We mould and assemble small toys and sell them through toy chains.
For next winter's range we need a walking robot kitten with a magnetic fish, for children of three and up.

1. Volume is 100,000 a year. Works cost, unpacked, is to be 9 euros at most.
2. It walks forward on four legs on smooth indoor floors at 30 mm/s or more, and its head moves as it walks. The child poses the tail. It needs no steering and no remote control.
3. It speaks and lights its eyes. It notices a pat on the head, and notices when the fish is put to its mouth, where the fish clings.
4. With the fish on, it measures at most 250 mm long, 130 mm wide and 200 mm high, and weighs at most 450 g.
5. It runs for 1 hour on a built-in rechargeable 3.7 V supply. It charges from the micro-USB B leads that we already pack, whose plug bodies measure up to 10.6 x 8.5 mm. It must not walk while on the lead.
6. It survives a child's hands: 50 N down on the back, 15 N on the tail, 67 N on a paw (a front paw outwards, a rear paw forwards or backwards) and a twist of 0.34 N m on the head.
7. A leg held fast while the motor runs must do no damage.
8. The magnet stays shut in, and no small part comes off. The battery can be reached only with a tool, and the cover keeps its screws.
9. It is white with gold trim. We paint whole pieces only; we have no masking.
10. Our toolroom builds moulds with one moving side core at most.

**Design reasoning**

**1. What the brief asks of the drive**

Walking a 400 g kitten takes an estimated 0.02 N m at a slow shaft. The hard cases come from hands. A pull of 67 N on a rear paw, 61 mm below the hip, is 4.1 N m. A twist of 0.34 N m on the head should stop somewhere other than in the mechanism. The cost aim and 100,000 a year call for few bought parts and many moulded ones.

**2. One motor for legs and head**

A second motor for the head would add 17 g, another gear train and another bridge. The mass limit allows it; the cost aim does not. One 130-size brushed motor therefore turns one crankshaft, and everything that moves by itself hangs on that.

The motor lies along the body. Across it, can and pinion would need 25 + 10 = 35 mm, while the gearbox is 23.8 mm wide and the links run close on both sides.

**3. Gear train and clutch**

- The motor pinion drives a crown gear, and three spur stages follow: 24/8 x 32/10 x 32/10 x 40/10 = 123:1. A worm would also turn the corner, but it loses more to sliding and pushes along the shaft on the motor's plain bearing.
- At 65% over four meshes the crankshaft gets 0.0007 x 123 x 0.65 = 0.056 N m at 85 rpm, nearly three times the need.
- Gears are moulded acetal, module 0.5; the three between motor pinion and output gear turn on 2 mm steel pins. The spur teeth are deep, because play in the bores lets the shafts part.
- A stalled motor could give an estimated 0.22 N m. The output gear therefore drives through face teeth with 30 degree ramps under a spring of 16 to 18 N. I estimate slip at 0.14 N m, and between 0.09 and 0.17 as friction varies.
- Two E-clips on the shaft hold the spring's force, so the plastic housing never carries it.

**4. Legs that step**

Four legs that only rock would shuffle on the spot. The front legs ride on crank pins of 4 mm throw, and a slot in each leg carrier slides on a fixed pin 20 mm below the crankshaft. The paw rises and falls 8 mm and swings 4 x 48.8/20 = 9.8 mm each way.

The rear legs are rockers of 23 mm radius, pulled by side bars from the same pins. A crank pin moving forward sends its front paw back and its rear paw forward, so diagonal legs move together.

Without slip the speed would be 2 x 19.5 mm x 1.41 turns/s = 55 mm/s. I expect about 40, since the rear paws hardly lift.

The side bar carries 67 x 61/23 = 178 N when a rear paw is forced at dead centre. A plain 8 x 2.2 mm acetal strip of 55.6 mm buckles at 61 N, so the bar has a rib.

A front paw pulled outwards bends the leg's 8.2 x 7.4 mm key to about 53 MPa (67 N x 65 mm over 83 mm³), close to what acetal bears. A 24 mm ring on each leg leans on the torso and shares that load.

**5. A head that swivels on a leaning neck**

A nod would need a long gap at the throat. A swivel on an axis leaning 40 degrees forward turns and tilts the face together, in a round bearing with only a narrow gap at the throat. An eccentric of 2.2 mm on the right crank rocks a link, whose ball turns the neck 15 degrees each way.

A peg under the head, 20 mm from the axis, meets the end of a slot in the chest 1.2 degrees past the driven swing. The full twist puts 0.34/0.020 = 17 N on it. The neck is hollow and passes five wires.

**6. Skins, trim and the one-side-core limit**

- Head, torso and legs are ABS shells with 2 mm walls, split so that they draw straight. The skull's tool spends its side core on the face opening, the jaw's on the mouth lines, and each gearbox half's on a screw hole for the main board. The bridge of the nose would need another moving core in the jaw, so it is a piece of its own.
- Gold areas (rump, collar, bezel, ear linings, leg rings) are whole pieces, painted before assembly.
- The pat sensor is a flap slit free in the skull. Its root strip, 1.4 mm thick and 8 mm long, bends 1.25 degrees: a strain of 0.7 x 0.022/8 = 0.2%. A separate button would add a piece and a way for it to come loose.
- One crank, side bar, carrier and rocker each serve both sides, which saves four moulds.
- Greased moulded bores replace ball bearings, for cost.

**7. The fish and its magnet**

An 8 x 8 mm magnet lies in a closed pocket of the fish, and a steel disc lies inside the jaw. The walls between are 1.1 + 1.3 = 2.4 mm, and the pull is an estimated 1.5 N, against about 0.15 N for the fish's weight. A reed switch beside the disc senses the fish.

**8. Power, boards and wires**

- One 0.5 Ah lithium cell allows 0.5 A on average for an hour. It has its own protection and a thermistor.
- The main board lies on top of the gearbox, with the charging inlet at the right flank. The pocket there is 11.2 x 9 mm, for the largest plug.
- Voltage on the lead holds the load switch open, so nothing walks while charging.
- The eye board behind the visor carries lamps and the pat switch.
- The cell has a connector of its own behind the belly door. From there, and from motor, speaker, slide switch and head, leads run to plugs on the main board. Lugs on the gearbox keep the wires along its sides out of the links.

**9. Making**

- Moulded: 54 different pieces in ABS, acetal and polycarbonate, 59 to a kitten.
- Metal: crankshaft from drawn hexagon bar, blanked keeper disc, coiled clutch spring.
- Bought: motor, cell, speaker, switches, magnet, pins, clips, O-ring, connectors and 48 screws.

**10. Assembly and service**

1. Build the clutch on the crankshaft. Lay gears, shaft and motor in the left gearbox half and close it.
2. Add axle, head link, cranks, rockers, bars and carriers, then the main board.
3. Build the head round its eye board, with the neck lead hanging through the neck.
4. Use the right chest half as a nest for switch, cell tray, speaker and head. Close it with the left half and plug in the leads.
5. Close the rump round the tail. Cement collar and bib.
6. Screw on the legs, then cement rings and caps over their hub screws.
7. Fit the cell and screw on the door. Close the fish.

The cell can be changed through the belly door. The legs can't be taken off without breaking the cemented caps; I accept that so that no cap comes loose.

**11. Check against the brief**

1. Cost: not costed, so the 9 euros stay open until pieces, paint and assembly are priced. One motor, plain bores and shared drive pieces serve it; 48 screws work against it.
2. Walking at 30 mm/s: to be tested; about 40 expected. The head's 15 degree swing and the hand-set tail are met.
3. Speech and eyes: to be tested, since the boards' circuits are only outlined. Pat: to be tested, since only the flap on the forehead senses it. Fish: to be tested, for its pull and its sensing.
4. Size: met, about 220 x 116 x 178 mm against 250 x 130 x 200 mm. Mass: not shown yet; 400 g is an estimate against 450 g, and the pieces, fish included, have to be added up.
5. One hour, and no walking on the lead: to be tested. Supply and lead: met.
6. Hands:
   - Back: to be tested. About 18 N reaches the front legs; on one crank pin that is 0.07 N m, under the clutch's slip. From the back's front edge it is 50 x 35/60 = 29 N and 0.12 N m, which can slip a well-greased clutch, so the test must press there too.
   - Tail: to be tested. 15 N at the tip gives 1.35 N m on the stop.
   - Front paw: to be tested, with the ring sharing the load.
   - Rear paw: not met yet. The bar sees 178 N against an estimated 196 N in buckling, and the crankshaft's clip groove comes near the yield of its steel. This is the weakest spot and isn't solved: neither figure leaves room for the bar's off-centre rib or the groove's notch. The bar needs a stiffer rib, and the crankshaft a thicker section with larger hubs and a larger eccentric.
   - Head: to be tested. In mid-swing the link carries 25 N until the crank turns. At the end of a swing, a twist back toward the middle can't turn the crank, and the link has to bear it; its bending there must be calculated before release.
7. Held leg: to be tested, since the slip torque depends on the grease.
8. Door with captive screws: met, since their 2.3 mm threads can't drop through its 1.95 mm holes. The magnet's pocket is closed on all sides, but its 1.1 mm cover is to be tested in drops, and the cemented small parts in pulls.
9. Gold trim as whole pieces: met.
10. One side core at most: met but for the jaw, whose shallow cheek grooves, undercut by about 0.2 mm, must prove to spring out of the mould or be left out.

design.py (build123d, millimetres) builds the pieces and their assembly, and ends with product, the parts list, where each made piece names the folder of its shop programs. Its other words: bodies: what moves as one, the first standing still; joins: how the copies of a body hold; joints: a tree, each at 0 in the pose drawn; holds_by: the pair that keeps a setting, or hand, or load; stops: copies that meet at the end of a range; loops: pins that close a linkage; couples: gears, screws, belts and cables; followers: pushed along until they touch; cables: drawn only; order: each copy with the way it comes from, and how far; show: about six seconds of the product at work; along: threaded on before the wire is fixed; limbs: a latch, tab or flap that bends as part of its piece; yearly: how many are made in a year; spec: the ratings, loads, sizes and flows of such a product; drives: what moves each axis; balances: it walks, flies, swims or balances. Part 1 of 3:

FILE: design.py
"""Walking robot kitten with a magnetic fish. It faces -y, its left side is +x, and its crankshaft stands over y = 0."""

from functools import cache
from math import acos, asin, atan, atan2, cos, degrees, dist, hypot, pi, radians, sin, sqrt, tan

from build123d import *


X, Y, Z = Vector(1, 0, 0), Vector(0, 1, 0), Vector(0, 0, 1)
LEFT, RIGHT = 1, -1


def toward(start, length, angle):
    return start[0] + length * cos(radians(angle)), start[1] + length * sin(radians(angle))


def bearing(start, end):
    return degrees(atan2(end[1] - start[1], end[0] - start[0]))


# Mouldings
WALL, THIN, RIB = 2, 1.6, 1.4  # shells; small pieces and the gearbox; ribs
LIP = 1.3  # height of the tongue that locates two shells
DRAFT, PLAY, SEAM = 0.7, 0.1, 0.05  # degrees; room a side in a fit; cement line
GROOVE_W, GROOVE_DEEP = 0.6, 0.25
SCREW_D, PILOT_D, CLEAR_D, BOSS_D, WELL_D, POST_D = 2.3, 1.95, 2.6, 5, 5.2, 7.6  # thread-forming screws and their bosses
WELL_FLOOR, NEST = 1.4, 1  # under a screw's head; how far a boss enters its post
SLIM_BOSS_D = 4.4  # behind the crown and the visor, cored down to the wall against sink marks

# Skins, as rows (place along, from, to, to the right, to the left, fullness, shift of the widest line); a row of two numbers is a tip
HEAD = ((-38, -24, 25, 24, 24, 0.04), (-26, -42, 37, 38.5, 38.5, 0.05), (-13, -52, 43.5, 45, 45, 0.05, 0.06), (0, -55, 45.5, 47, 47, 0.06, 0.06),
        (15, -47.5, 43.5, 44, 44, 0.06, 0.06), (29, -36, 37, 38, 38, 0.08, 0.04), (40, -20, 26, 26, 26, 0.07), (45.5, 3))
EAR = ((-14, -3, 30, 20, 20, 0.05, -0.3), (2, -2, 23, 17, 17, 0.05, -0.3), (14, -0.5, 15.5, 12, 12, 0.05, -0.3), (25, 1.5, 9.5, 6, 6, 0, -0.15), (30, 5))
CHEST = ((21, 12), (26, -17, 40, 18, 18, 0.12), (38, -30, 58, 26.5, 26.5, 0.18), (55, -35, 66, 29, 29, 0.22), (72, -33, 58, 29, 29, 0.22),
         (88, -31, 43, 29, 29, 0.18), (102, -28, 28, 28, 28, 0.1), (116, -20, 16, 20, 20, 0.05))
RUMP = ((16, 24, 103, 30, 30, 0.25), (38, 24.5, 105.5, 30.5, 30.5, 0.25), (56, 28.5, 103, 30, 30, 0.25), (70, 39, 98, 26.5, 26.5, 0.2), (79.5, 55, 90, 17, 17, 0.1), (83, 74))
SADDLE_BEVEL = ((14, 49, 92, 17, 17, 0.25), (54, 9, 132, 57, 57, 0.25))  # the rump's front face
FORELEG = ((-76, -19, 4, 8.5, 16.5, 0.28), (-63, -23, 5, 10, 18, 0.28), (-48, -19, 2.5, 7.5, 13.5, 0.24), (-30, -14, 2.5, 6, 9, 0.22), (-14, -14.5, 9, 6.5, 8, 0.26),
           (0, -16.5, 15, 7.8, 8, 0.3), (11, -13.5, 11.5, 7, 6.5, 0.25), (16.5, -1))
HINDLEG = ((-70, -15, 6, 9, 12.5, 0.22), (-58, -18, 6, 10.5, 15.5, 0.22), (-47, -12, 9, 9, 13, 0.18), (-38, -5, 14, 7.5, 12, 0.15), (-28, -11, 17, 7, 13, 0.15),
           (-14, -18.5, 20, 6.5, 16, 0.2), (2, -18.5, 20, 6.4, 14, 0.22), (15, -12, 12.5, 6, 9.5, 0.18), (22, 0))

# Head, measured from its middle along and across the neck
HEAD_AT, NECK_LEAN, HEAD_FLOOR = (0, -28, 118), 40, -34
FACE_TILT, FACE_APEX, FACE_SCREEN = 30, 20, 65  # the face's outlines lie on a screen and run to an apex behind the head's middle
BEZEL = ((0, 14.5), (8, 15.3), (17, 18.3), (27, 22.6), (38, 26), (49, 25), (61, 17.5), (71, 6), (76, -7), (72, -19), (59, -24.5), (45, -24), (34, -21.5), (24, -18), (15, -13.8), (7, -11.2), (0, -10.5))
LENS = ((0, 12.6), (8, 13.3), (17, 16.2), (27, 20), (37, 22.6), (47, 22), (57, 15.5), (65, 5), (68, -5.5), (63, -14.5), (52, -18.3), (38, -18), (27, -15.2), (17, -11.8), (8, -9.3), (0, -8.7))
VISOR_EDGE = ((0, 17), (8, 17.8), (17, 21), (27, 25.5), (39, 29.5), (52, 28), (65, 20), (76, 8), (79, -5), (70, -17.5), (58, -23), (45, -23), (34, -20.7), (24, -17.3), (15, -13.2), (7, -10.7), (0, -10))
BEZEL_PROUD, VISOR_T = 0.3, 1.5
NOSE, NOSE_PROUD, NOSE_Z = ((0, -7), (5.4, -2.4), (8.6, 2.2), (5.6, 3.9), (0, 4.2)), 1.4, 9
MOUTH_LINES = (((0, 1), (0, -6.8)), ((-9.4, 1), (-6, -6.8)), ((9.4, 1), (6, -6.8)))
MUZZLE_HALF = 33.5  # the bridge of the nose overhangs the jaw's core, so it is a piece of its own
CROWN_HALF, CROWN_FRONT, CROWN_BACK, CROWN_STRIPE, SOUND_HOLE = 16.5, -21.5, 24, 5.5, (22, 26)
FLAP_SLIT = 0.8  # round the press flap on the forehead; wide enough for a blade of the mould
FLAP_HINGE, FLAP_HINGE_T, FLAP_ROOT_Z, FLAP_PRESS = 8, 1.4, 44.7, 1.25  # the thinned strip that it bends on, and its swing in degrees
PLUNGER, PLUNGER_T, PLUNGER_FOOT, PLUNGER_GAP = (-16.6, -7.5), 1.2, 26.8, 0.2  # a gusset under the flap
BUTTON_Y, BUTTON_CASE, BUTTON_D, BUTTON_H, BUTTON_TRAVEL = 17.8, (6, 6, 3.5), 3.5, 5, 0.25  # tactile switch 6 x 6 x 5 on the eye board
CHEEK_LINE, CHEEK_TILT = ((-3, 7.5), (6, 6), (17, 2), (17, -6.5)), 35
EAR_ROOT, EAR_SPLAY, EAR_SCREW_Y, EAR_SEAT = (36, 0, 26), 37, 10, -0.5
EAR_WINDOW, EAR_LINE_Y, EAR_LINE_TOP, EAR_LINE_Z = ((-13, -9), (14, -9), (0.5, 23)), 4.5, 23, 13.5
EAR_TAB, EAR_TAB_REACH = (-12.5, -8.3), (3, 5)  # keys the ear against twisting: its edges, and where it ends in the skull and leaves it
HEAD_SCREWS = [(side * x, y, z) for x, y, z in ((21, 3, 26), (30.5, 23, 15)) for side in (LEFT, RIGHT)]  # at the joint face
MOUTH_AT, MOUTH_TILT, KEEPER_D, KEEPER_T, KEEPER_SEAT = (0, -50.7, -15), 30, 10, 2, 1.3  # the steel disc that the fish clings to
REED_AT, REED_D, REED_L = (10, -40, -17.5), 2, 10  # the fish's magnet gives 8 mT here
EYE_BOARD, EYE_BOARD_Y, EYE_BOARD_R, EYE_BOARD_AT, EYE_X, EYE_Y, EYE_D = (60, 32), 7, 4, 22, 19, 2, 15
EYE_SCREWS, BOARD_T, BOARD_HOLE_D = ((0, -4.5), (0, 8.5)), 1.2, 2.7
MASK, MASK_H = (60, 22), 4.6  # its plate stands 1 mm clear of the sockets' pins

# Neck bearing
DECK, DECK_FALL, NECK_D, NECK_SUNK, NECK_PAD, NECK_SCREW_X = -35.4, 1, 20, 0.6, 3.2, 6
NECK_FLANGE, NECK_FLANGE_D, BALL_D, NECK_FORK = (-39.7, -37.9), 26, 6, (11.4, 14.2, 17)  # the fork's root, the start of its lead-in, and its tip
STOP_Y, STOP_D, STOP_ROOM = 20, 4.4, 1.2  # a peg under the head ends a forced turn so many degrees past the driven swing, within the link's play
WIRE_WAY = (6, 13.4)  # lets the neck lead's plug through

# Torso
COLLAR_EDGE = ((-48, 47), (-31, 50.5), (-22, 57), (-13, 69), (-7, 79), (3, 88.5), (13, 92.5), (20, 91))
COLLAR_BACK = ((23, 97), (24.5, 106.3), (40, 107))
COLLAR_FOLD = ((-48, 54), (-32, 61.5), (-22, 70), (-11, 80), (2, 90.5), (14, 98), (40, 116))
COLLAR_T, FOLD_T, COLLAR_TOP, COLLAR_PEGS = 1.9, 2.8, -34.6, ((6, 94.5), (-17, 71))
GRILLE_AT, GRILLE_TILT, GRILLE_D, GRILLE_CUP_D, GRILLE_DEEP, RING_D = (0, -35, 47), 22, 29, 31, 8.5, 35
GRILLE_SLOTS, GRILLE_PITCH, SLOT_W = (11, 15, 17, 17, 15, 11), 4, 1.4
BIB, BIB_APEX, BIB_T = ((0, 30), (30, 28), (54, 16), (58, -3), (51, -14), (37, -14.8), (25, -14), (15, -18), (7, -21.3), (0, -22.3)), 45, 1.2
SCOOP, SCOOP_DEEP = ((-13, 24), (-14, 33), (-8, 38.5), (3, 40), (20, 39)), 0.4
THUMB_AT, THUMB_D = (-18.7, 12.3), 28  # the hollow at the door's front edge
GRILLE_KEY = 1.6  # how far the chest's ribs enter the grille's rim
SHOULDER_PAD, SHOULDER_PAD_D, HIP_PAD, HIP_PAD_D, PAD_X = (3, 67), 31, (53, 71), 40, 31
SHOULDER_X = 30.6
SPINE, SPINE_PROUD = ((17, 112), (17.5, 92), (15, 72), (10, 59), (-1, 55)), 0.7
CHEST_LAP = 6  # how far the chest reaches into the rump
CHEST_SCREWS = (((6, -24, 65), 12), ((6, 17, 99), 12), ((8, 31, 36.8), 12))  # joint face, pilot depth
RUMP_SCREWS = (((10, 60.5, 85), 17), ((6, 41.7, 36.8), 12))
DOOR, DOOR_HALF, DOOR_SCREW, DOOR_SEAT = (-15, 30.5), 22.5, (17.2, 7), 31.2
DOOR_WAIST_D, DOOR_WAIST_L, DOOR_SCREW_L, DOOR_BOSS_TOP = 1.6, 6, 10, 41  # captive screws
CELL_SIZE, CELL_AT, TAPE_T, TAPE_SQUEEZE = (25, 37, 6), (0, -12.5, 30), 1.2, 0.4
TRAY_RIBS, TRAY_EDGE, DOOR_RAILS = (-5, 20), 16.5, (-6, 20)
BAY_AT, BAY_SOCKET, BAY_PLUG, BAY_PLUG_OUT, BAY_PLAY = (0, 11, 26.9), (9.2, 4.6, 12), (7.6, 3.4, 9), 4, 0.4  # the cell's flying connector, Molex 51006 and 51005
SWITCH_AT, SWITCH_TILT, SWITCH_SIZE, SWITCH_TRAVEL = (0, 34, 25.8), 13, (8.6, 4.4, 4.5), 2
INLET_Y, INLET_SHELL, INLET_PROUD, LAMP_Y, LAMP_HOLE_D = 36.8, (7.5, 2.5, 5), 0.7, 44.3, 1.4  # micro-USB B receptacle and charge lamp at the main board's right edge
INLET_POCKET, INLET_WALL = (11.2, 9), (28.3, 29.5)  # takes the largest micro-USB B plug, 10.6 x 8.5; its floor

# Tail
TAIL_AT, TAIL_RISE, TAIL_D, TAIL_SWING = (0, 79.5, 76), 12, 17.6, 15
TAIL_PATH = ((81, 76.3), (100, 82), (117, 93.5), (129, 110), (135.5, 129), (135, 151), (126.5, 177.5))
TAIL_GROOVES, TAIL_SCREWS = (22, 40, 60, 80), (12, 50, 108)  # along the path
SOCKET_D, TAIL_FLARE_D = 24, 21.5
TAIL_NECK_D, TAIL_FLANGE_D, TAIL_FLANGE, TAIL_STUB_D, TAIL_BORE, TAIL_WALL, TAIL_LUG = 16, 19.5, (-5.6, -2.4), 14.2, 8.6, 2.8, (4, 14)
TAIL_RING_AT, RING_BORE, RING_CORD, RING_SQUEEZE = -8, 14, 1.5, 0.25

# Fish
FISH_BODY, FISH_WAIST, FISH_LOBE, FISH_T, FISH_BEVEL = (-5, 32, 18), (24.5, 8), (32, 6, 9.3), 12, 2.2
FISH_MOUTH, FISH_SKEW, FISH_ROLL, FISH_SCREWS = (3.5, 16.8), 7, 6, (-20, 32)
MAGNET_D, MAGNET_L, MAGNET_COVER = 8, 8, 1.1

# Legs
CRANK, HIP, CRANK_ANGLE = (0, 70), (60, 66), -23
THROW, GUIDE, ROCKER = 4, 20, 23
LEG_X, SOLE = {"fore": 40, "hind": 38.5}, {"fore": -68.8, "hind": -63.9}
LEG_SCREWS = {"fore": ((-14, -56), (-1, -61), (-5, -20)), "hind": ((-9.5, -54.5), (-0.5, -56.5), (2, -20))}
LEG_PILOTS = {"fore": (14.5, 14.5, 7.4), "hind": (13, 13, 13.5)}  # each cores its boss down to the wall
TOE, TOE_BEVEL, SHIN_LINE = {"fore": -19.3, "hind": -13.5}, 50, ((-8.5, -26), (-9, -33), (-12.5, -50))
LEG_GROOVES = {"fore": ((-26, 0), (-33, 0), (-50, 0)), "hind": ((-39, -12),)}  # height, slant
CAP_AT, TRIM_D, CAP_D, BAR_TURN = {"fore": (-1, 1), "hind": (-1, 0)}, {"fore": 22.5, "hind": 28}, {"fore": 17.5, "hind": 20}, {"fore": 0, "hind": 25}
TRIM_SPIKE, TRIM_SUNK, TRIM_PROUD, CAP_PROUD = ((-5, -8), (3, -8), (-2.2, -22), (-3.8, -22)), 0.6, 0.5, 0.7
ACCESS_D, CAP_SPIGOT = 7, {"fore": 5.6, "hind": 11.6}  # each cap is cemented in the hole over its leg's screw, so that no small part comes off
KEY, KEY_END, KEY_TUBE_D, KEY_NEST, HUB_D, HUB_CORE = (8.2, 7.4), 42.5, 15, 2.4, 11.6, (4.1, 34.5)
PIN_D, CRANK_PIN_D, WASHER_D, WASHER_T = 4.6, 6, 8, 0.8
THRUST_D, THRUST_GAP = 24, 0.4  # a leg that is forced sideways leans on the torso's pad with this ring
THRUST_ROOM, THRUST_SUNK = 0.75, 0.3  # the collar stands back from a foreleg's ring, round its path and below the pad

# Gearbox and links; pairs give the distance of both faces from the middle plane
MODULE, PRESSURE, SHIFT, BACKLASH, GEAR_PLAY = 0.5, 20, 0.4, 0.1, 0.15
MOTOR_TEETH, CROWN_TEETH, PINION_TEETH, WHEEL_TEETH, OUTPUT_TEETH = 8, 24, 10, 32, 40
# Addendum and dedendum in modules: the deep teeth keep a contact ratio of 1.1 where play lets the shafts part by 0.25
TOOTH_FORM = {MOTOR_TEETH: (0.8, 1.25), PINION_TEETH: (0.9, 1.45), WHEEL_TEETH: (1.25, 1.25), OUTPUT_TEETH: (1.25, 1.25)}
TRAIN_SLOPE, GEAR_STEP, GEAR_PIN_D, GEAR_PIN, SHAFT_AF, SHAFT_L, AXLE_D, AXLE_L = -50, 2.7, 2, (-7.5, 12.5), 4, 32, 4, 45
WHEEL, PINION, OUTPUT, CLUTCH, CROWN_DISC, CROWN_END = (4.6, 6.9), (-0.2, 4.6), (0.2, 4.2), (2, 3.8), (2.75, 4.2), 9.8
CLUTCH_TEETH, CLUTCH_TOOTH, CLUTCH_RAMP, CLUTCH_RING, SLEEVE_D = 8, 0.6, 30, (4.6, 7), 6.6
SPRING, SPRING_D, SPRING_WIRE, SPRING_FREE, SPRING_COILS = (-7.1, -0.8), 8.6, 0.8, 11.8, 3  # 16 N as fitted, 18 N when the clutch slips
CLIP, CLIP_GROOVE_D, CLIP_GROOVE_W, SHAFT_CHAMFER = (8.1, 8.7), 3.2, 0.7, 0.2  # for E-clips DIN 6799
BOX_HALF, BOX_NOSE = 11.9, 12.8
BOX_OUTLINE = ((-8.5, 62), (-8.5, 52), (-3, 44.5), (8, 41.3), (65.5, 41.3), (65.5, 71.5), (28, 71.5), (25, 76), (4, 81.5))
BOX_SCREWS, CHEST_PEGS, RUMP_PEGS, PEG_D, PEG_L = ((-4.8, 56), (33.7, 45.2), (50.5, 67.7)), ((20, 45), (25.5, 70)), ((42, 67),), 3, 3.5
MOTOR_Y, MOTOR_D, MOTOR_FLATS, MOTOR_L, MOTOR_BOSS_D, MOTOR_SHAFT_D, MOTOR_SHAFT_L, MOTOR_SHAFT_FLAT = 38.8, 20.1, 15.1, 25, 6.1, 2, 9, 1.5
PINION_HUB, PINION_HUB_D, PINION_END, PINION_GRIP = (2.2, 5.8), 5.4, 10, 0.03  # from the motor's face; only the hub is pressed on
CRANK_HUB, CRANK_HUB_D, LINK, CRANK_WEB, BAR, CARRIER, CRANK_PIN_END = 9, 8, (12.3, 14.8), (15, 17.9), (18.2, 20.4), (20.7, 23), 28.5
ECCENTRIC, ECCENTRIC_D, LINK_PIVOT_Z, LINK_ARM, DISC_D = 2.2, 12.8, -72, 33, 25
BAR_W, BAR_RIB = 8, (2, 3)
BAR_TOE, BAR_TOE_H = (15, 17.5), 2  # the rib's low end, measured from the crank pin, passes under the chest's ring
WIRE_LUGS, LUG_H = {LEFT: ((0, 56.5, 0), (30, 60, 45), (39, 53, 90)), RIGHT: ((29, 57, 50),)}, 3.6  # y, z and turn; they keep the leads out of the links
MAIN_BOARD, MAIN_BOARD_R, MAIN_BOARD_AT, BOARD_SCREWS = (45, 35), 1.5, (-5.5, 49.5, 76), ((6, 63), (-7, 43.5))
MAIN_SOCKETS = {"cell": (-10, -13.7, 180), "head": (5.5, -13.7, 180), "speaker": (17.5, -13.7, 180), "switch": (18.5, -5.5, -90), "motor": (18.5, 3.5, -90)}  # x, y and turn on the board
EYE_SOCKETS = {"fish": (-10, -5.5, 0), "neck": (0, 2, 180)}
POLES = {"cell": 3, "head": 5, "speaker": 2, "switch": 2, "motor": 2, "fish": 2, "neck": 5}
SOCKET_PITCH, SOCKET_W, SOCKET_H, PLUG_H, PLUG_GRIP, WIRE_D = 2, 4.5, 6, 1.6, 0.04, 1  # JST PH
SOCKET_PIN, SOCKET_PIN_Y, SOCKET_HOLE_D = (0.5, 0.5, 3.4), 0.55, 0.75

# Places that follow from the sizes
NECK = Plane(HEAD_AT, X, Z.rotate(Axis.X, NECK_LEAN))
FACE = Plane((0, 0, 0), X, (-Y).rotate(Axis.X, -FACE_TILT))
MOUTH = Plane(MOUTH_AT, X, (-Y).rotate(Axis.X, MOUTH_TILT))
EAR_PLACE = Plane(EAR_ROOT, X.rotate(Axis.Y, EAR_SPLAY), Z.rotate(Axis.Y, EAR_SPLAY))
GRILLE = Plane(GRILLE_AT, X, (-Y).rotate(Axis.X, GRILLE_TILT))
TAIL = Plane(TAIL_AT, -X, Y.rotate(Axis.X, TAIL_RISE))
SWITCH = Plane(SWITCH_AT, X, (-Z).rotate(Axis.X, SWITCH_TILT))
INLET = Plane((MAIN_BOARD_AT[0] - MAIN_BOARD[0] / 2 - INLET_PROUD, INLET_Y, MAIN_BOARD_AT[2] + BOARD_T + INLET_SHELL[1] / 2), -Y, -X)
BAY = Plane(BAY_AT, -X, Y)
TRAY_TOP = CELL_AT[2] + CELL_SIZE[2] + TAPE_T - TAPE_SQUEEZE
FISH_FLAT = Plane((*FISH_MOUTH, 0), X.rotate(Axis.Z, -FISH_SKEW), Y.rotate(Axis.Z, -FISH_SKEW))
THIRD = toward(CRANK, MODULE * (OUTPUT_TEETH + PINION_TEETH) / 2, TRAIN_SLOPE)
SECOND = toward(THIRD, MODULE * (WHEEL_TEETH + PINION_TEETH) / 2, TRAIN_SLOPE)
CROWN = toward(SECOND, MODULE * (WHEEL_TEETH + PINION_TEETH) / 2, 0)
GUIDE_PIN = toward(CRANK, GUIDE, -90)
CRANK_PIN = {LEFT: toward(CRANK, THROW, CRANK_ANGLE), RIGHT: toward(CRANK, THROW, CRANK_ANGLE + 180)}
BAR_L = round(sqrt(dist(CRANK, HIP) ** 2 - ROCKER ** 2), 1)
ROCKER_REST = bearing(HIP, CRANK) + degrees(acos(ROCKER / dist(CRANK, HIP)))
ROCKER_ANGLE = {s: bearing(HIP, p) % 360 + degrees(acos((ROCKER ** 2 + dist(HIP, p) ** 2 - BAR_L ** 2) / (2 * ROCKER * dist(HIP, p)))) for s, p in CRANK_PIN.items()}
ROCKER_PIN = {s: toward(HIP, ROCKER, a) for s, a in ROCKER_ANGLE.items()}
LINK_PIVOT, LINK_X = toward(HEAD_AT[1:], LINK_PIVOT_Z, 90 + NECK_LEAN), sum(LINK) / 2
LINK_SWING = degrees(asin(ECCENTRIC / dist(LINK_PIVOT, CRANK)))
LINK_FORK = bearing(LINK_PIVOT, CRANK) - 90 - NECK_LEAN  # between the link's arm and its fork
ECCENTRIC_WAY = bearing(LINK_PIVOT, CRANK) - 90 - LINK_SWING
HEAD_TURN = degrees(atan(LINK_ARM * sin(radians(LINK_SWING)) / LINK_X))
RATIO = CROWN_TEETH / MOTOR_TEETH * (WHEEL_TEETH / PINION_TEETH) ** 2 * OUTPUT_TEETH / PINION_TEETH
SLOPE = tan(radians(DRAFT))


# Shapes that many pieces use

def smooth(knots, rows):
    """The natural cubic spline through rows of numbers, as a function of the distance along them."""
    steps = [b - a for a, b in zip(knots, knots[1:])]
    bends = [[0.0] * len(rows[0]) for _ in rows]
    for _ in range(25):
        for i, (g, h) in enumerate(zip(steps, steps[1:]), 1):
            bends[i] = [(6 * ((c - b) / h - (b - a) / g) - g * p - h * q) / (2 * (g + h)) for a, b, c, p, q in zip(*rows[i - 1:i + 2], bends[i - 1], bends[i + 1])]

    def row(s):
        i = min(max(sum(k <= s for k in knots) - 1, 0), len(steps) - 1)
        t = (s - knots[i]) / steps[i]
        return [a * (1 - t) + b * t + steps[i] ** 2 / 6 * (p * ((1 - t) ** 3 - 1 + t) + q * (t ** 3 - t)) for a, b, p, q in zip(*rows[i:i + 2], *bends[i:i + 2])]
    return row


def ring(points):
    return Wire([Edge.make_spline(points, periodic=True, parameters=list(range(len(points) + 1)))])


@cache
def body(rows, inset=0.0, along="z", sections=22, points=20):
    """A smooth solid lofted through rows of sections, or what lies inset mm under its surface."""
    table = [(r[0], (r[1] + r[2]) / 2, (r[2] - r[1]) / 2, (r[4] - r[3]) / 2, (r[4] + r[3]) / 2, r[5], sum(r[6:])) if len(r) > 2 else (*r, 0, 0, 0, 0, 0) for r in rows]
    past_tip = lambda part: [(a, b, -c, -d, -e, f, g) for a, b, c, d, e, f, g in part[::-1]]
    before, after = past_tip(table[1:]) * (len(rows[0]) == 2), past_tip(table[:-1]) * (len(rows[-1]) == 2)
    table, knots = before + table + after, [0]
    for a, b in zip(table, table[1:]):
        knots.append(knots[-1] + hypot(b[0] - a[0], (b[2] + b[4] - a[2] - a[4]) / 2))
    row, first, last = smooth(knots, table), knots[len(before)] + bool(before), knots[-1 - len(after)] - bool(after)

    def point(s, turn):
        at, middle, high, offset, wide, full, crown = row(s)
        u, v = cos(turn) * (1 + full * sin(turn) ** 2), sin(turn) * (1 + full * cos(turn) ** 2)
        x, across = wide * v + offset * v * v, middle + high * (u + crown * (1 - u * u))
        return Vector(x, across, at) if along == "z" else Vector(x, at, across)

    wires, axis = [], Z if along == "z" else Y
    for i in range(sections):
        s, outline = first + (last - first) * i / (sections - 1), []
        for turn in (2 * pi * (j / points - 0.15) for j in range(points)):
            inward = (point(s, turn + 0.01) - point(s, turn - 0.01)).cross(point(s + 0.1, turn) - point(s - 0.1, turn)).normalized()
            outline.append(point(s, turn) + inward * (inset if along == "z" else -inset))
        if i in (0, sections - 1):
            level = sum(p.dot(axis) for p in outline) / points
            outline = [p + axis * (level - p.dot(axis)) for p in outline]
        wires.append(ring(outline))
    return Solid.make_loft(wires)


def as_one(shape):
    return Compound([solid for item in (shape if isinstance(shape, list) else [shape]) for solid in item.solids()])


def less(shape, *tools):
    return as_one(shape.cut(*tools))


def both(shape, *tools):
    for tool in tools:
        shape = as_one(shape.intersect(tool))
    return shape


def joined(shape, *tools):
    return as_one(shape.fuse(*tools))


def block(x=(-200, 200), y=(-200, 200), z=(-200, 200), on=Plane.XY):
    """A box between the given limits."""
    low, high = Vector(min(x), min(y), min(z)), Vector(max(x), max(y), max(z))
    return on.location * Solid.make_box(*(high - low), Plane(low))


def turned(at, way, *profile):
    """A round feature about the line through at; the profile is (diameter, distance along way)."""
    plane, corners = Plane(at, z_dir=way), [(0, profile[0][1]), *profile, (0, profile[-1][1])]
    outline = Wire.make_polygon([plane.from_local_coords((d / 2 * cos(1), d / 2 * sin(1), h)) for d, h in corners])
    return Solid.revolve(Face(outline), 360, Axis(at, way))


def post(at, way, d, start, end):
    """A drafted round post, d across at start and growing toward end."""
    return turned(at, way, (d, start), (d + 2 * SLOPE * abs(end - start), end))


def prism(plane, start, end, *runs, lean=0):
    """An outline on the plane, from start to end; with lean, an anticlockwise one spreads by that draft. A run of points in a list is one smooth curve; single points are joined straight."""
    runs = [[Vector(p) for p in run] if isinstance(run, list) else [Vector(run)] for run in runs]
    corners = [p for run in runs for p in run]
    normals = [(b - a).normalized().cross(Z) for a, b in zip(corners, corners[1:] + corners[:1])]
    mitres = [(m + n) / (1 + m.dot(n)) for m, n in zip(normals[-1:] + normals[:-1], normals)]

    def outline(level):
        lifted = [[plane.from_local_coords(p + mitres[corners.index(p)] * tan(radians(lean)) * abs(level - start) + Z * level) for p in run] for run in runs]
        return Wire([e for run, later in zip(lifted, lifted[1:] + lifted[:1]) for e in ([Edge.make_spline(run)] if len(run) > 1 else []) + [Edge.make_line(run[-1], later[0])]])
    return Solid.make_loft([outline(start), outline(end)], ruled=True) if lean else Solid.extrude(Face(outline(start)), plane.z_dir * (end - start))


def rib(plane, across, along, start, end):
    """A drafted rib along the plane's x, growing from start toward end: across and along are its limits in y and z at start."""
    grow = SLOPE * abs(end - start)
    ends = [Wire.make_polygon([plane.from_local_coords((x, y, z)) for y, z in ((across[0] - g, along[0] - g), (across[1] + g, along[0] - g), (across[1] + g, along[1] + g), (across[0] - g, along[1] + g))]) for x, g in ((start, 0), (end, grow))]
    return Solid.make_loft(ends, ruled=True)


def fin(x, y, start, end, on=Plane.XY):
    """A drafted rib along z: x and y are its limits at start."""
    return on.location * rib(Plane((0, 0, 0), Z, Y), x, y, start, end)


def girdle(plane, side, reach):
    """The drafted slice that cuts a groove round one half of a limb."""
    return rib(plane, (-reach, reach), (0, GROOVE_W - PLAY), -side * 2, side * reach)


def fan(plane, apex, screen, half, grow=0.0, reach=(0.35, 1.3)):
    """The cone from an apex behind the plane through a symmetric outline, given by its half on a screen."""
    points = [Vector(p) for p in (*half, *((-u, v) for u, v in half[-2:0:-1]))]
    points = [p + (b - a).normalized().cross(Z) * -grow for a, p, b in zip(points[-1:] + points[:-1], points, points[1:] + points[:1])]
    far = Wire([Edge.make_spline(points, periodic=True)])
    return plane.location * Solid.make_loft([Pos(0, 0, screen * k - apex) * far.scale(k, about=(0, 0, 0)) for k in reach], ruled=True)


def strokes(plane, start, end, lines, width=GROOVE_W):
    """Thin blades along polylines, to cut grooves with."""
    with BuildSketch() as blades:
        for line in lines:
            for a, b in zip(line, line[1:]):
                with Locations(((a[0] + b[0]) / 2, (a[1] + b[1]) / 2)):
                    SlotCenterToCenter(dist(a, b), width, rotation=bearing(a, b))
    return Compound([Solid.extrude(plane.offset(start).location * face, plane.z_dir * (end - start)) for face in blades.sketch.faces()])


def boss(at, way, length=40, d=BOSS_D):
    """The boss that a screw enters along way; at is the middle of its end."""
    return post(at, way, d, 0, length)


def pilot(at, way, depth):
    return turned(at, way, (SCREW_D + 0.1, -0.5), (SCREW_D + 0.1, 0), (PILOT_D, 0.4), (PILOT_D - 2 * SLOPE * (depth - 0.4), depth))


def well_post(at, way, length=50):
    """The hollow post that meets a boss and takes its end."""
    return post(at, way, POST_D, NEST, -length)


def well(at, way, length=60, boss_d=BOSS_D, hole=CLEAR_D):
    nest = boss_d + 2 * PLAY
    return turned(at, way, (nest + 0.4, NEST + 0.2), (nest, NEST - 0.3), (nest, 0), (hole, 0), (hole, -WELL_FLOOR), (WELL_D, -WELL_FLOOR), (WELL_D + 2 * SLOPE * length, -length))


def half_blank(form, side, tongue, plane=Plane.YZ, rim=None):
    """Half of a skin, still solid, with a tongue round its rim or the rebate that takes one."""
    rim, layer = rim or form, lambda a, b: block(z=(side * a, side * b), on=plane)
    half = both(form(0), layer(0, 200))
    return joined(half, both(rim(WALL / 2 + SEAM), layer(-LIP, 0.5))) if tongue else less(half, both(rim(WALL / 2 - SEAM), layer(-1, LIP + 0.2)))


def layer(form, zone, outer, inner):
    """What lies in the zone between two depths under a skin."""
    return less(both(zone, form(outer)), form(inner))


def pole_x(poles, n):
    """Where a connector's pole stands, from its middle."""
    return (n - (poles + 1) / 2) * SOCKET_PITCH


def pin_holes(sockets, under=False):
    """The places of the sockets' pins on their board."""
    return [(Location((x, y, 0), (180 * under, 0, turn)) * Pos(pole_x(POLES[name], n), SOCKET_PIN_Y)).position for name, (x, y, turn) in sockets.items() for n in range(1, POLES[name] + 1)]


def other_hand(shape):
    with BuildPart() as piece:
        mirror(shape, Plane.YZ)
    return piece.part


# Head

def head(inset):
    return body(HEAD, inset, "z", 26, 24)


def face_cone(half, grow=0.0, reach=(0.35, 1.3)):
    return fan(FACE, FACE_APEX, FACE_SCREEN, half, grow, reach)


def muzzle_zone(half=40, foot=-0.5):
    """Where the bridge of the nose rises between the visor's lobes."""
    return block((-half, half), (-200, -26), (foot, 17))


def face_opening():
    return face_cone(BEZEL, SEAM, (0.43, 2))


def head_rim(inset):
    return both(head(inset), block(y=(-17, 60)))


def flap_slit():
    """Frees the flap all round, but for the strip between its stripes."""
    with BuildSketch(Plane.XY.offset(30)) as slit:
        for inset, mode in ((0, Mode.ADD), (FLAP_SLIT, Mode.SUBTRACT)):
            with Locations((0, CROWN_FRONT / 2)):
                Ellipse(CROWN_HALF - inset, -CROWN_FRONT / 2 - inset, mode=mode)
            with Locations((0, CROWN_FRONT / 4 + inset / 2)):
                Rectangle(2 * (CROWN_HALF - inset), inset - CROWN_FRONT / 2, mode=mode)
        with Locations(*[(side * (CROWN_HALF + CROWN_STRIPE) / 2, 0) for side in (LEFT, RIGHT)]):
            Rectangle(CROWN_HALF - CROWN_STRIPE, FLAP_SLIT)
    return Solid.extrude(slit.sketch.face(), Z * 20)


def crown_lines():
    stripes = [((side * (CROWN_STRIPE + GROOVE_W), 0), (side * (CROWN_STRIPE + GROOVE_W), CROWN_FRONT + 1.2)) for side in (LEFT, RIGHT)]
    edges = [((side * (CROWN_HALF - FLAP_SLIT / 2), 0), (side * (CROWN_HALF - FLAP_SLIT / 2), CROWN_BACK)) for side in (LEFT, RIGHT)]
    return strokes(Plane.XY, 30, 50, stripes + edges)


def plunger():
    """The blade under the flap; its slanted foot lies square to the button."""
    return less(fin((-PLUNGER_T / 2, PLUNGER_T / 2), PLUNGER, PLUNGER_FOOT, 45), block(z=(0, EYE_BOARD_AT + BUTTON_H + PLUNGER_GAP), on=FACE))


def ear_screw(side):
    """The seat of an ear's screw inside the skull, and the way that it points."""
    at, way = EAR_PLACE.from_local_coords((0, EAR_SCREW_Y, EAR_SEAT)), EAR_PLACE.z_dir
    return Vector(side * at.X, at.Y, at.Z), Vector(side * way.X, way.Y, way.Z)


def ear_slots():
    """Upright slots, which the slanted screws and tabs pass."""
    inner, outer = (EAR_PLACE.from_local_coords((x, 0, z)).X for x, z in zip(EAR_TAB, EAR_TAB_REACH))
    with BuildSketch(Plane.XY.offset(20)) as slots:
        with Locations(*[(at.X + 1.6 * way.X, at.Y) for at, way in map(ear_screw, (LEFT, RIGHT))]):
            SlotOverall(4.6, CLEAR_D + 0.2)
    tabs = [fin((s * (inner + outer) / 2 - (outer - inner) / 2 - PLAY, s * (inner + outer) / 2 + (outer - inner) / 2 + PLAY), (EAR_SCREW_Y - WALL / 2 - PLAY, EAR_SCREW_Y + WALL / 2 + PLAY), 39, 20) for s in (LEFT, RIGHT)]
    return [extrude(slots.sketch, amount=14, taper=DRAFT, mode=Mode.PRIVATE), *tabs]


@cache
def dome():
    """The skull before its face is opened."""
    with BuildPart() as skull:
        add(half_blank(head, 1, True, Plane.XY, head_rim))
        add(less(crown_lines(), head(GROOVE_DEEP)), mode=Mode.SUBTRACT)
        add(head(WALL), mode=Mode.SUBTRACT)
        seats = [less(post(at, Z, 6.5, -5, 15), block(z=(-20, 0), on=Plane(at, z_dir=way))) for at, way in map(ear_screw, (LEFT, RIGHT))]
        add([both(item, head(WALL / 2)) for item in [*seats, plunger(), *[boss(at, Z, 20, SLIM_BOSS_D) for at in HEAD_SCREWS]]])
        add([both(pilot(at, Z, 20), head(WALL)) for at in HEAD_SCREWS] + [*ear_slots(), post((*SOUND_HOLE, 0), Z, 2.4, 28, 45)], mode=Mode.SUBTRACT)
        add(both(block((-CROWN_STRIPE - 2, CROWN_STRIPE + 2), (-FLAP_HINGE / 2, FLAP_HINGE / 2), (30, 50)), head(FLAP_HINGE_T)), mode=Mode.SUBTRACT)
        add(flap_slit(), mode=Mode.SUBTRACT)
    return skull.part


def make_skull():
    with BuildPart() as skull:
        add(dome())
        add([face_opening(), muzzle_zone()], mode=Mode.SUBTRACT)
    return skull.part


def cheek_lines():
    cheek = Plane((0, 0, 0), Y, X.rotate(Axis.Y, CHEEK_TILT))
    left = strokes(cheek, 35, 55, [CHEEK_LINE])
    return Compound([*left.solids(), *left.mirror(Plane.YZ).solids()])


def reed_cradles():
    place = Plane(REED_AT)
    return [less(fin((x - RIB / 2, x + RIB / 2), (-2.4, 2.4), 0.6, -12, place), block(y=(-REED_D / 2 - SEAM, REED_D / 2 + SEAM), z=(-REED_D / 2 - SEAM, 2), on=place)) for x in (-2.5, 2.5)]


def make_jaw():
    pad = HEAD_FLOOR + NECK_PAD
    with BuildPart() as jaw:
        add(half_blank(head, -1, False, Plane.XY, head_rim))
        add(both(head(0), muzzle_zone()))
        add(muzzle_zone(MUZZLE_HALF + SEAM, 0), mode=Mode.SUBTRACT)
        add(both(head(WALL / 2 - SEAM), muzzle_zone(MUZZLE_HALF + SEAM, -LIP - 0.2)), mode=Mode.SUBTRACT)
        add(block(z=(-60, HEAD_FLOOR)), mode=Mode.SUBTRACT)
        add(less(head(WALL), block(z=(-60, HEAD_FLOOR + WALL)), turned(MOUTH.origin, MOUTH.z_dir, (KEEPER_D + 2, -KEEPER_SEAT - 0.3), (KEEPER_D + 2, 2))), mode=Mode.SUBTRACT)
        add(face_cone(BEZEL, SEAM), mode=Mode.SUBTRACT)
        add([both(item, head(WALL / 2)) for item in reed_cradles() + [well_post(at, Z, at[2] - HEAD_FLOOR - 1) for at in HEAD_SCREWS]])
        add([turned((0, 0, 0), Z, (NECK_D + 5, HEAD_FLOOR + 1), (NECK_D + 3, pad)), post((0, STOP_Y, 0), Z, STOP_D, DECK - WALL + 0.2, HEAD_FLOOR + 1)])
        add([well(at, Z, at[2] - HEAD_FLOOR + 1, SLIM_BOSS_D) for at in HEAD_SCREWS], mode=Mode.SUBTRACT)
        add(turned((0, 0, 0), Z, (NECK_D + PLAY, HEAD_FLOOR - 1), (NECK_D + PLAY, HEAD_FLOOR + NECK_SUNK)), mode=Mode.SUBTRACT)
        with BuildSketch(Plane.XY.offset(pad)):
            RectangleRounded(*WIRE_WAY, 1)
            with Locations((NECK_SCREW_X, 0), (-NECK_SCREW_X, 0)):
                Circle(CLEAR_D / 2)
        extrude(amount=-NECK_PAD, mode=Mode.SUBTRACT)
        add(turned(MOUTH.origin, MOUTH.z_dir, (24, 0), (24, 3)), mode=Mode.SUBTRACT)  # flat for the fish
        add(turned(MOUTH.origin, -MOUTH.z_dir, (KEEPER_D + PLAY, KEEPER_SEAT), (KEEPER_D + 8.7, KEEPER_SEAT + 2)), mode=Mode.SUBTRACT)
        add(less(strokes(Plane.XZ, 48, 60, MOUTH_LINES), head(GROOVE_DEEP)), mode=Mode.SUBTRACT)
        add(less(cheek_lines(), head(GROOVE_DEEP)), mode=Mode.SUBTRACT)
    return jaw.part


def make_muzzle():
    with BuildPart() as muzzle:
        add(half_blank(head, 1, True, Plane.XY))
        add(muzzle_zone(MUZZLE_HALF, -2 * LIP), mode=Mode.INTERSECT)
        add(head(WALL), mode=Mode.SUBTRACT)
        add([face_opening(), turned((0, 0, NOSE_Z), -Y, (3.7, 46), (3.7, 56))], mode=Mode.SUBTRACT)
    return muzzle.part


def make_bezel():
    with BuildPart() as bezel:
        add(face_cone(BEZEL))
        add(face_cone(LENS), mode=Mode.SUBTRACT)
        add(head(-BEZEL_PROUD), mode=Mode.INTERSECT)
        add(head(WALL), mode=Mode.SUBTRACT)
    return bezel.part


def make_visor():
    seats = [FACE.from_local_coords((*p, EYE_BOARD_AT + MASK_H)) for p in EYE_SCREWS]
    with BuildPart() as visor:
        add(layer(head, face_cone(VISOR_EDGE), WALL + SEAM, WALL + SEAM + VISOR_T))
        add([both(boss(at, FACE.z_dir, 25, SLIM_BOSS_D), head(WALL + VISOR_T / 2)) for at in seats])
        add([both(pilot(at, FACE.z_dir, 22), head(WALL + SEAM + VISOR_T)) for at in seats], mode=Mode.SUBTRACT)
    return visor.part


def make_nose():
    with BuildPart() as nose:
        add(layer(head, fan(Plane((0, 0, NOSE_Z), X, -Y), -150, -98, NOSE, reach=(0.9, 1.1)), -NOSE_PROUD, -SEAM))
        add(both(turned((0, 0, NOSE_Z), -Y, (2.9, 47), (3.52, 47.5), (3.72, 57)), head(-NOSE_PROUD / 2)))
    return nose.part


def ear(inset):
    return body(EAR, inset, "z", 16, 20)


def under_ear(inset):
    """The head as the left ear sees it."""
    return EAR_PLACE.location.inverse() * head(inset)


def ear_triangle(grow, deep=-6):
    with BuildSketch() as triangle:
        Polygon(*EAR_WINDOW, align=None)
        fillet(triangle.vertices(), 1.2)
        if grow:
            offset(amount=grow, kind=Kind.ARC if grow > 0 else Kind.INTERSECTION)
    return Solid.extrude(Plane.XZ.offset(deep).location * triangle.sketch.face(), -Y * 14)


def ear_rim_line(width, deep):
    return less(strokes(Plane.YZ, -25, 25, [((EAR_LINE_Y, -12), (EAR_LINE_Y, EAR_LINE_TOP))], width), ear(deep))


def ear_back_line():
    """Round the back of the ear: its upper flank stands upright, so that it draws from the mould."""
    waist = both(ear(0), block(z=(-20, EAR_LINE_Z + GROOVE_W))).faces().sort_by(Axis.Z)[-1]
    return less(block(y=(EAR_LINE_Y, 30), z=(EAR_LINE_Z, EAR_LINE_Z + 1)), Solid.extrude(Pos(0, 0, -1) * waist, Z * 2))


@cache
def make_left_ear():
    at = (0, EAR_SCREW_Y, EAR_SEAT)
    with BuildPart() as shell:
        add(ear(0))
        add(ear_rim_line(GROOVE_W, GROOVE_DEEP - SEAM), mode=Mode.SUBTRACT)
        add(ear_back_line(), mode=Mode.SUBTRACT)
        add(ear(THIN), mode=Mode.SUBTRACT)
        add(both(boss(at, Z), ear(THIN / 2)))
        add(under_ear(-SEAM), mode=Mode.SUBTRACT)
        add(both(fin(EAR_TAB, (EAR_SCREW_Y - WALL / 2, EAR_SCREW_Y + WALL / 2), EAR_TAB_REACH[0], 20), ear(THIN / 2)))
        add([ear_triangle(0), pilot(Vector(at) + Z * 3, Z, 16.5)], mode=Mode.SUBTRACT)
    return shell.part


def make_right_ear():
    return other_hand(make_left_ear())


@cache
def make_left_ear_lining():
    with BuildPart() as lining:
        add(layer(ear, both(ear_triangle(1.2), block(z=(-20, 22))), THIN + SEAM, THIN + 1.3))
        add(under_ear(-2 * SEAM), mode=Mode.SUBTRACT)
        add(less(less(ear_triangle(-3.4), ear_triangle(-3.4 - GROOVE_W, -7)), ear(THIN + SEAM + GROOVE_DEEP)), mode=Mode.SUBTRACT)
    return lining.part


def make_right_ear_lining():
    return other_hand(make_left_ear_lining())


def make_eye_mask():
    with BuildPart() as mask:
        with BuildSketch(Plane.XY.offset(MASK_H)):
            with Locations((0, EYE_Y)):
                RectangleRounded(*MASK, 8)
        extrude(amount=-RIB)
        add([turned((x, EYE_Y, 0), Z, (EYE_D + 2.4, MASK_H - 1), (EYE_D + 2.2, MASK_H + 2.6)) for x in (-EYE_X, EYE_X)])
        add([post((x, y, 0), Z, BOSS_D, 0, MASK_H - 1) for x, y in EYE_SCREWS])
        with Locations((-EYE_X, EYE_Y), (EYE_X, EYE_Y)):
            Hole(EYE_D / 2)
        with Locations(*EYE_SCREWS):
            Hole(CLEAR_D / 2)
    return mask.part


def make_eye_board():
    with BuildPart() as board:
        with BuildSketch():
            with Locations((0, EYE_BOARD_Y)):
                RectangleRounded(*EYE_BOARD, EYE_BOARD_R)
            with Locations(*EYE_SCREWS):
                Circle(BOARD_HOLE_D / 2, mode=Mode.SUBTRACT)
            with Locations(*pin_holes(EYE_SOCKETS, under=True)):
                Circle(SOCKET_HOLE_D / 2, mode=Mode.SUBTRACT)
        extrude(amount=BOARD_T)
    return board.part


def make_keeper():
    with BuildPart() as keeper:
        with BuildSketch():
            Circle(KEEPER_D / 2)
        extrude(amount=KEEPER_T)
    return keeper.part


def make_neck():
    """The spigot that the head turns on, with the fork that the head link swings."""
    top, (root, mouth, tip), half = HEAD_FLOOR + NECK_SUNK, NECK_FORK, BALL_D / 2 + 1.5 * PLAY
    with BuildPart() as neck:
        add(turned((0, 0, 0), Z, (NECK_FLANGE_D, NECK_FLANGE[0]), (NECK_FLANGE_D, NECK_FLANGE[1]), (NECK_D, NECK_FLANGE[1]), (NECK_D, top - 0.3), (NECK_D - 0.6, top)))
        with BuildSketch(Plane.XY.offset(NECK_FLANGE[1])):
            with Locations((-LINK_X, 0)):
                RectangleRounded(2 * (tip - LINK_X), BALL_D + 10, 1.5)
        extrude(amount=-2.4)
        with BuildSketch(Plane.XY.offset(NECK_FLANGE[1] + 0.01)):
            Polygon((-root, -half), (-root, half), (-mouth, half), (-tip - 1, half + 1.8), (-tip - 1, -half - 1.8), (-mouth, -half), align=None)
            fillet(vertices().group_by(Axis.X)[-1], 0.6)
        extrude(amount=-3, mode=Mode.SUBTRACT)
        with BuildSketch(Plane.XY.offset(top)):
            Circle(NECK_D / 2 - 1.8)
            with Locations((NECK_SCREW_X + 2, 0), (-NECK_SCREW_X - 2, 0)):
                SlotCenterToCenter(4, BOSS_D, mode=Mode.SUBTRACT)
        extrude(amount=-8, taper=DRAFT, mode=Mode.SUBTRACT)
        add([pilot((x, 0, top), -Z, 8) for x in (-NECK_SCREW_X, NECK_SCREW_X)], mode=Mode.SUBTRACT)
    return neck.part


# Torso: each half is drawn on the left, and the right one is then mirrored

def chest(inset):
    return body(CHEST, inset, "z", 22, 28)


def bevel(inset, back=0):
    return Pos(0, back, 0) * body(SADDLE_BEVEL, inset, "y", 2, 20)


def shoulder_pad(inset):
    return turned((0, *SHOULDER_PAD), X, (SHOULDER_PAD_D + 1 - 2 * inset, 20), (SHOULDER_PAD_D - 2 * inset, SHOULDER_X - inset))


@cache
def chest_form(inset):
    return less(chest(inset), deck(DECK - inset))


def door_outline(grow=0.0):
    """Narrows inward, so that its edge stands square in the belly's wall and the chest's halves have draft."""
    ends = []
    for level, half, shorter in ((15, DOOR_HALF + 12, 0), (40, DOOR_HALF - 5.5, 2)):
        front, back, half = DOOR[0] + shorter - grow, DOOR[1] - shorter + grow, half + 1.2 * grow
        lean = half * tan(radians(2))
        with BuildSketch(Plane.XY.offset(level)) as outline:
            Polygon((0, front), (half, front + lean), (half, back - lean), (0, back), (-half, back - lean), (-half, front + lean), align=None)
            fillet(vertices().filter_by(lambda v: abs(v.X) > 1), 8 + grow)
        ends.append(outline.sketch.wire())
    return Solid.make_loft(ends, ruled=True)


def door_opening():
    return less(door_outline(PLAY), chest(WALL + 0.3))


def scoop():
    return prism(Plane.YZ, 12, 40, list(SCOOP[::-1]), (SCOOP[0][0], 20), (SCOOP[-1][0], 20), lean=2)


def thumb_hollow(grow=0.0):
    d = THUMB_D + 2 * grow
    return turned((0, *THUMB_AT), X, (d + 40 * SLOPE, -20), (d, 0), (d + 40 * SLOPE, 20))


def stop_slot(grow=0.0):
    """The slot in the deck that the head's peg swings in."""
    swing, half = radians(HEAD_TURN + STOP_ROOM), STOP_D / 2 + grow
    return rib(NECK, (STOP_Y * cos(swing) - half - 0.4, STOP_Y + half + 0.4), (DECK - WALL - 1, 20), STOP_Y * sin(swing) + half, -2)


def deck(level):
    """All that lies above a level of the neck; it falls away from the middle, for draft."""
    return block(z=(0, 200), on=Plane(NECK.from_local_coords((0, 0, level)), z_dir=NECK.z_dir.rotate(Axis((0, 0, 0), NECK.y_dir), DECK_FALL)))


def peg_posts(places):
    """Posts that take the gearbox's pegs, and their bores."""
    return [post((0, *p), X, PEG_D + 2.6, BOX_HALF + PLAY, 40) for p in places], [turned((0, *p), X, (PEG_D + 0.7, BOX_HALF), (PEG_D + PLAY, BOX_HALF + 0.5), (PEG_D - 0.2, 25.5)) for p in places]


def torso_screws(places, side):
    """The left half has the bosses and the right half the wells; both as drawn on the left."""
    if side == LEFT:
        return [boss(at, X) for at, _ in places], [pilot(at, X, depth) for at, depth in places]
    return [well_post((-x, y, z), -X) for (x, y, z), _ in places], [well((-x, y, z), -X) for (x, y, z), _ in places]


def chest_half(side):
    opening = HUB_D + 2 * THROW + 0.6
    (screw_posts, screw_holes), (posts, bores) = torso_screws(CHEST_SCREWS, side), peg_posts(CHEST_PEGS)
    ribs = [less(rib(Plane.XY, (y - RIB / 2, y + RIB / 2), (TRAY_TOP - 2, TRAY_TOP + THIN + 1.4), TRAY_EDGE - 1.7, 35), block((0, TRAY_EDGE + PLAY), z=(TRAY_TOP - SEAM, TRAY_TOP + THIN + SEAM))) for y in TRAY_RIBS]
    ribs.append(rib(GRILLE, (-RIB / 2, RIB / 2), (-GRILLE_DEEP - 4, GRILLE_KEY - GRILLE_DEEP - 0.15), GRILLE_CUP_D / 2 - 2, 35))  # backs the grille and keys it
    ribs += [rib(SWITCH, (y - 1, y + 1), (-SWITCH_SIZE[2] - 1.4, 6), 0, 25) for y in (-SWITCH_SIZE[1] / 2, SWITCH_SIZE[1] / 2)]
    with BuildPart() as half:
        add(half_blank(chest_form, 1, side == LEFT, rim=lambda inset: less(chest_form(inset), block(y=(DOOR[0] - 5, 80), z=(0, 45)))))
        add(shoulder_pad(0))
        add(chest_form(WALL), mode=Mode.SUBTRACT)
        add([bevel(0, CHEST_LAP), block(y=(55, 80))], mode=Mode.SUBTRACT)
        add(turned(GRILLE.origin, GRILLE.z_dir, (GRILLE_CUP_D + 2 * PLAY, -GRILLE_DEEP - 4), (GRILLE_CUP_D + 2 * PLAY, 5)), mode=Mode.SUBTRACT)
        add([both(item, chest(WALL / 2)) for item in screw_posts + posts + ribs])
        add(both(post((0, *CRANK), X, opening + 3, CARRIER[1] + 0.3, PAD_X), chest(WALL / 2)))  # keeps the leg's carrier in
        add(less(turned(NECK.origin, NECK.z_dir, (NECK_D + 5.4, DECK - 0.8), (NECK_D + 5, HEAD_FLOOR)), block(x=(-50, 0)), deck(HEAD_FLOOR - 2 * PLAY)))
        add(screw_holes + bores + [post((0, *CRANK), X, opening, 20, 35), turned(NECK.origin, NECK.z_dir, (NECK_D + 2 * PLAY, DECK - 4), (NECK_D + 2 * PLAY, 0))], mode=Mode.SUBTRACT)
        add([door_opening(), stop_slot(), *switch_room()], mode=Mode.SUBTRACT)
        add([post((0, *p), X, 2.6, 20, 35) for p in COLLAR_PEGS], mode=Mode.SUBTRACT)
        add([less(scoop(), chest(SCOOP_DEEP)), thumb_hollow()], mode=Mode.SUBTRACT)
    return half.part


def make_left_chest():
    return chest_half(LEFT)


def make_right_chest():
    return other_hand(chest_half(RIGHT))

def collar_zone(lower=0.0):
    drop = lambda points: [(y + lower, z - lower) for y, z in points]
    return prism(Plane.YZ, 0, 50, drop(COLLAR_EDGE), *drop(COLLAR_BACK), (40, 130), (-48, 130), lean=-1)


def grille_bore(grow=0.0):
    return turned(GRILLE.origin, GRILLE.z_dir, (GRILLE_CUP_D + 2 * PLAY + grow, -12), (GRILLE_CUP_D + 2 * PLAY + grow, -1.2), (GRILLE_D + 2 * PLAY + grow, -1.05), (GRILLE_D + 2 * PLAY + grow, 6))


@cache
def make_left_collar():
    with BuildPart() as collar:
        add(both(collar_zone(), chest(-COLLAR_T)))
        add(both(prism(Plane.YZ, 0, 50, list(COLLAR_FOLD), (40, 130), (-48, 130), lean=-1), chest(-FOLD_T)))
        add(deck(COLLAR_TOP), mode=Mode.SUBTRACT)
        add(both(turned(GRILLE.origin, GRILLE.z_dir, (RING_D, -11), (RING_D, -1.4), (RING_D - 2, -0.1), (GRILLE_D, 0.2)), block(x=(0, 50))))
        add(chest(-SEAM), mode=Mode.SUBTRACT)
        add([grille_bore(), shoulder_pad(-0.3)], mode=Mode.SUBTRACT)
        add(post((0, *CRANK), X, THRUST_D + 2 * (THROW + THRUST_ROOM), SHOULDER_X - THRUST_SUNK, 40), mode=Mode.SUBTRACT)
        add([layer(chest, post((0, *p), X, 2.4, 15, 40), -COLLAR_T / 2, THIN) for p in COLLAR_PEGS])
    return collar.part


def make_right_collar():
    with BuildPart() as collar:
        add(make_left_collar())
        add([post((0, y, z), X, WELL_D + 0.8, 5, 40) for (_, y, z), _ in CHEST_SCREWS[:2]], mode=Mode.SUBTRACT)  # a driver reaches the chest's screws
    return other_hand(collar.part)


def bib_cone(grow=0.0):
    return fan(GRILLE, BIB_APEX, BIB_APEX, BIB, grow, (0.25, 1.2))


def make_bib():
    with BuildPart() as bib:
        add(layer(chest, bib_cone(), -BIB_T, -SEAM))
        add([collar_zone(PLAY), collar_zone(PLAY).mirror(Plane.YZ)], mode=Mode.SUBTRACT)
        add(turned(GRILLE.origin, GRILLE.z_dir, (RING_D + PLAY, -12), (RING_D + 0.6, 3)), mode=Mode.SUBTRACT)
        add(less(block((-GROOVE_W / 2, GROOVE_W / 2), (-30, -RING_D / 2 + 1), (-15, 5), GRILLE), chest(GROOVE_DEEP - BIB_T)), mode=Mode.SUBTRACT)  # carries the chest's seam on
    return bib.part


def make_grille():
    with BuildPart() as grille:
        with BuildSketch(Plane.XZ):
            with BuildLine():
                ThreePointArc((0, 1.2), (GRILLE_D / 4, 0.9), (GRILLE_D / 2, 0))
                Polyline((GRILLE_D / 2, 0), (GRILLE_D / 2, -1.2), (GRILLE_CUP_D / 2 - 0.1, -1.2), (GRILLE_CUP_D / 2, -GRILLE_DEEP), (14.3, -GRILLE_DEEP), (14.05, -3.8), (14.05, -2.6), (12.5, -2.6), (12.4, -1.3), (0, -0.4), (0, 1.2))  # seat for a 28 mm loudspeaker
            make_face()
        revolve(axis=Axis.Z)
        with BuildSketch(Plane.XY.offset(2)):
            for i, length in enumerate(GRILLE_SLOTS):
                with Locations(((i - (len(GRILLE_SLOTS) - 1) / 2) * GRILLE_PITCH, 0)):
                    SlotOverall(length, SLOT_W, rotation=90)
        extrude(amount=-4, mode=Mode.SUBTRACT)
        add(block(y=(-RIB / 2 - PLAY, RIB / 2 + PLAY), z=(-GRILLE_DEEP - 1, GRILLE_KEY - GRILLE_DEEP)), mode=Mode.SUBTRACT)  # two notches keep the slots upright
    return grille.part


def door_screws():
    return [(side * DOOR_SCREW[0], DOOR_SCREW[1], DOOR_SEAT) for side in (LEFT, RIGHT)]


def door_ribs():
    """Two rails that hold the cell up against its foam, and between them the bed and the end stops of its connector."""
    inner, bed = BAY_SOCKET[0] / 2 + BAY_PLAY, BAY_AT[2] - BAY_SOCKET[1] / 2 - PLAY
    front, back, thick = BAY_AT[1] - BAY_SOCKET[2] - BAY_PLAY, BAY_AT[1] + BAY_PLUG_OUT + BAY_PLAY, 0.6 * WALL
    ribs = [fin((inner, inner + thick), DOOR_RAILS, CELL_AT[2], 20)] + [fin((inner - 2, inner + thick / 2), y, CELL_AT[2] - 1, 20) for y in ((front - thick, front), (back, back + thick))]
    return joined(fin((-thick / 2, thick / 2), (front + 2, BAY_AT[1]), bed, 20), *ribs, *[item.mirror(Plane.YZ) for item in ribs])


def make_door():
    """Each screw cuts its way through the floor of its well once, and then hangs there by its waist."""
    with BuildPart() as door:
        add(layer(chest, door_outline(-PLAY), 0, WALL))
        add([both(item, chest(WALL / 2)) for item in [door_ribs(), *[well_post(at, Z) for at in door_screws()]]])
        add([well(at, Z, hole=PILOT_D) for at in door_screws()], mode=Mode.SUBTRACT)
        add(thumb_hollow(), mode=Mode.SUBTRACT)
    return door.part


def make_cell_tray():
    """The cell lies loose under a strip of foam, which gives as it swells, and drops into the hand once the door is off."""
    wide, long, middle = CELL_SIZE[0] + 1, CELL_SIZE[1] + 1, (0, CELL_AT[1] + CELL_SIZE[1] / 2)
    thread = DOOR_WAIST_L - WELL_FLOOR  # a loosened screw's thread lies free below this
    with BuildPart() as tray:
        with BuildSketch(Plane.XY.offset(TRAY_TOP)):
            with Locations(middle):
                RectangleRounded(2 * TRAY_EDGE + 3, long + 2.6, 2)
            with Locations(*[at[:2] for at in door_screws()]):
                Circle(BOSS_D / 2 + 0.3)
            with Locations(*[(side * (TRAY_EDGE + 2), y) for side in (LEFT, RIGHT) for y in TRAY_RIBS]):
                Rectangle(4, RIB + 0.3, mode=Mode.SUBTRACT)
        extrude(amount=THIN)
        with BuildSketch(Plane.XY.offset(TRAY_TOP)):
            with Locations(middle):
                RectangleRounded(wide + 2.4, long + 2.4, 1.5)
        extrude(amount=-4.2, taper=DRAFT)
        with BuildSketch(Plane.XY.offset(TRAY_TOP - 4.2)):
            with Locations(middle):
                Rectangle(wide + 0.1, long + 0.1)
        extrude(amount=4.2, taper=DRAFT, mode=Mode.SUBTRACT)
        add(block((-7, 7), (middle[1] + long / 2 - 1, 50), (0, TRAY_TOP - 1.5)), mode=Mode.SUBTRACT)  # way for the cell's leads
        for at in door_screws():
            add([boss(at, Z, TRAY_TOP - DOOR_SEAT), post(at, Z, BOSS_D, DOOR_BOSS_TOP - DOOR_SEAT, TRAY_TOP + 1 - DOOR_SEAT)])
            add(turned(at, Z, (CLEAR_D + 0.2, -1), (CLEAR_D, thread - 0.4), (PILOT_D, thread), (PILOT_D - 0.14, DOOR_BOSS_TOP - DOOR_SEAT + 0.1)), mode=Mode.SUBTRACT)
    return tray.part


def rump(inset):
    return body(RUMP, inset, "y", 18, 28)


def hip_pad(inset):
    return turned((0, *HIP_PAD), X, (HIP_PAD_D + 9 - 2.2 * inset, 14), (HIP_PAD_D - 1.4 * inset, PAD_X - inset))


def spine_zone():
    return prism(Plane.XZ, -100, -10, list(SPINE), (-2, SPINE[-1][1]), (-2, SPINE[0][1]))


def tail_socket(grow=0.0):
    return turned(TAIL.origin, TAIL.z_dir, (TAIL_NECK_D + grow, -0.01 - grow), (SOCKET_D + 2 * grow, 0.4 - grow), (SOCKET_D + 2 * grow + 0.6, 30))


def rump_form(inset):
    return joined(rump(inset), both(spine_zone(), rump(inset - SPINE_PROUD)))


def rump_rim(inset):
    return less(both(rump(inset), block(y=(30, 90))), block(y=(-15, 15), z=(-12, 20), on=TAIL), block(y=(0, 48), z=(0, 50)))
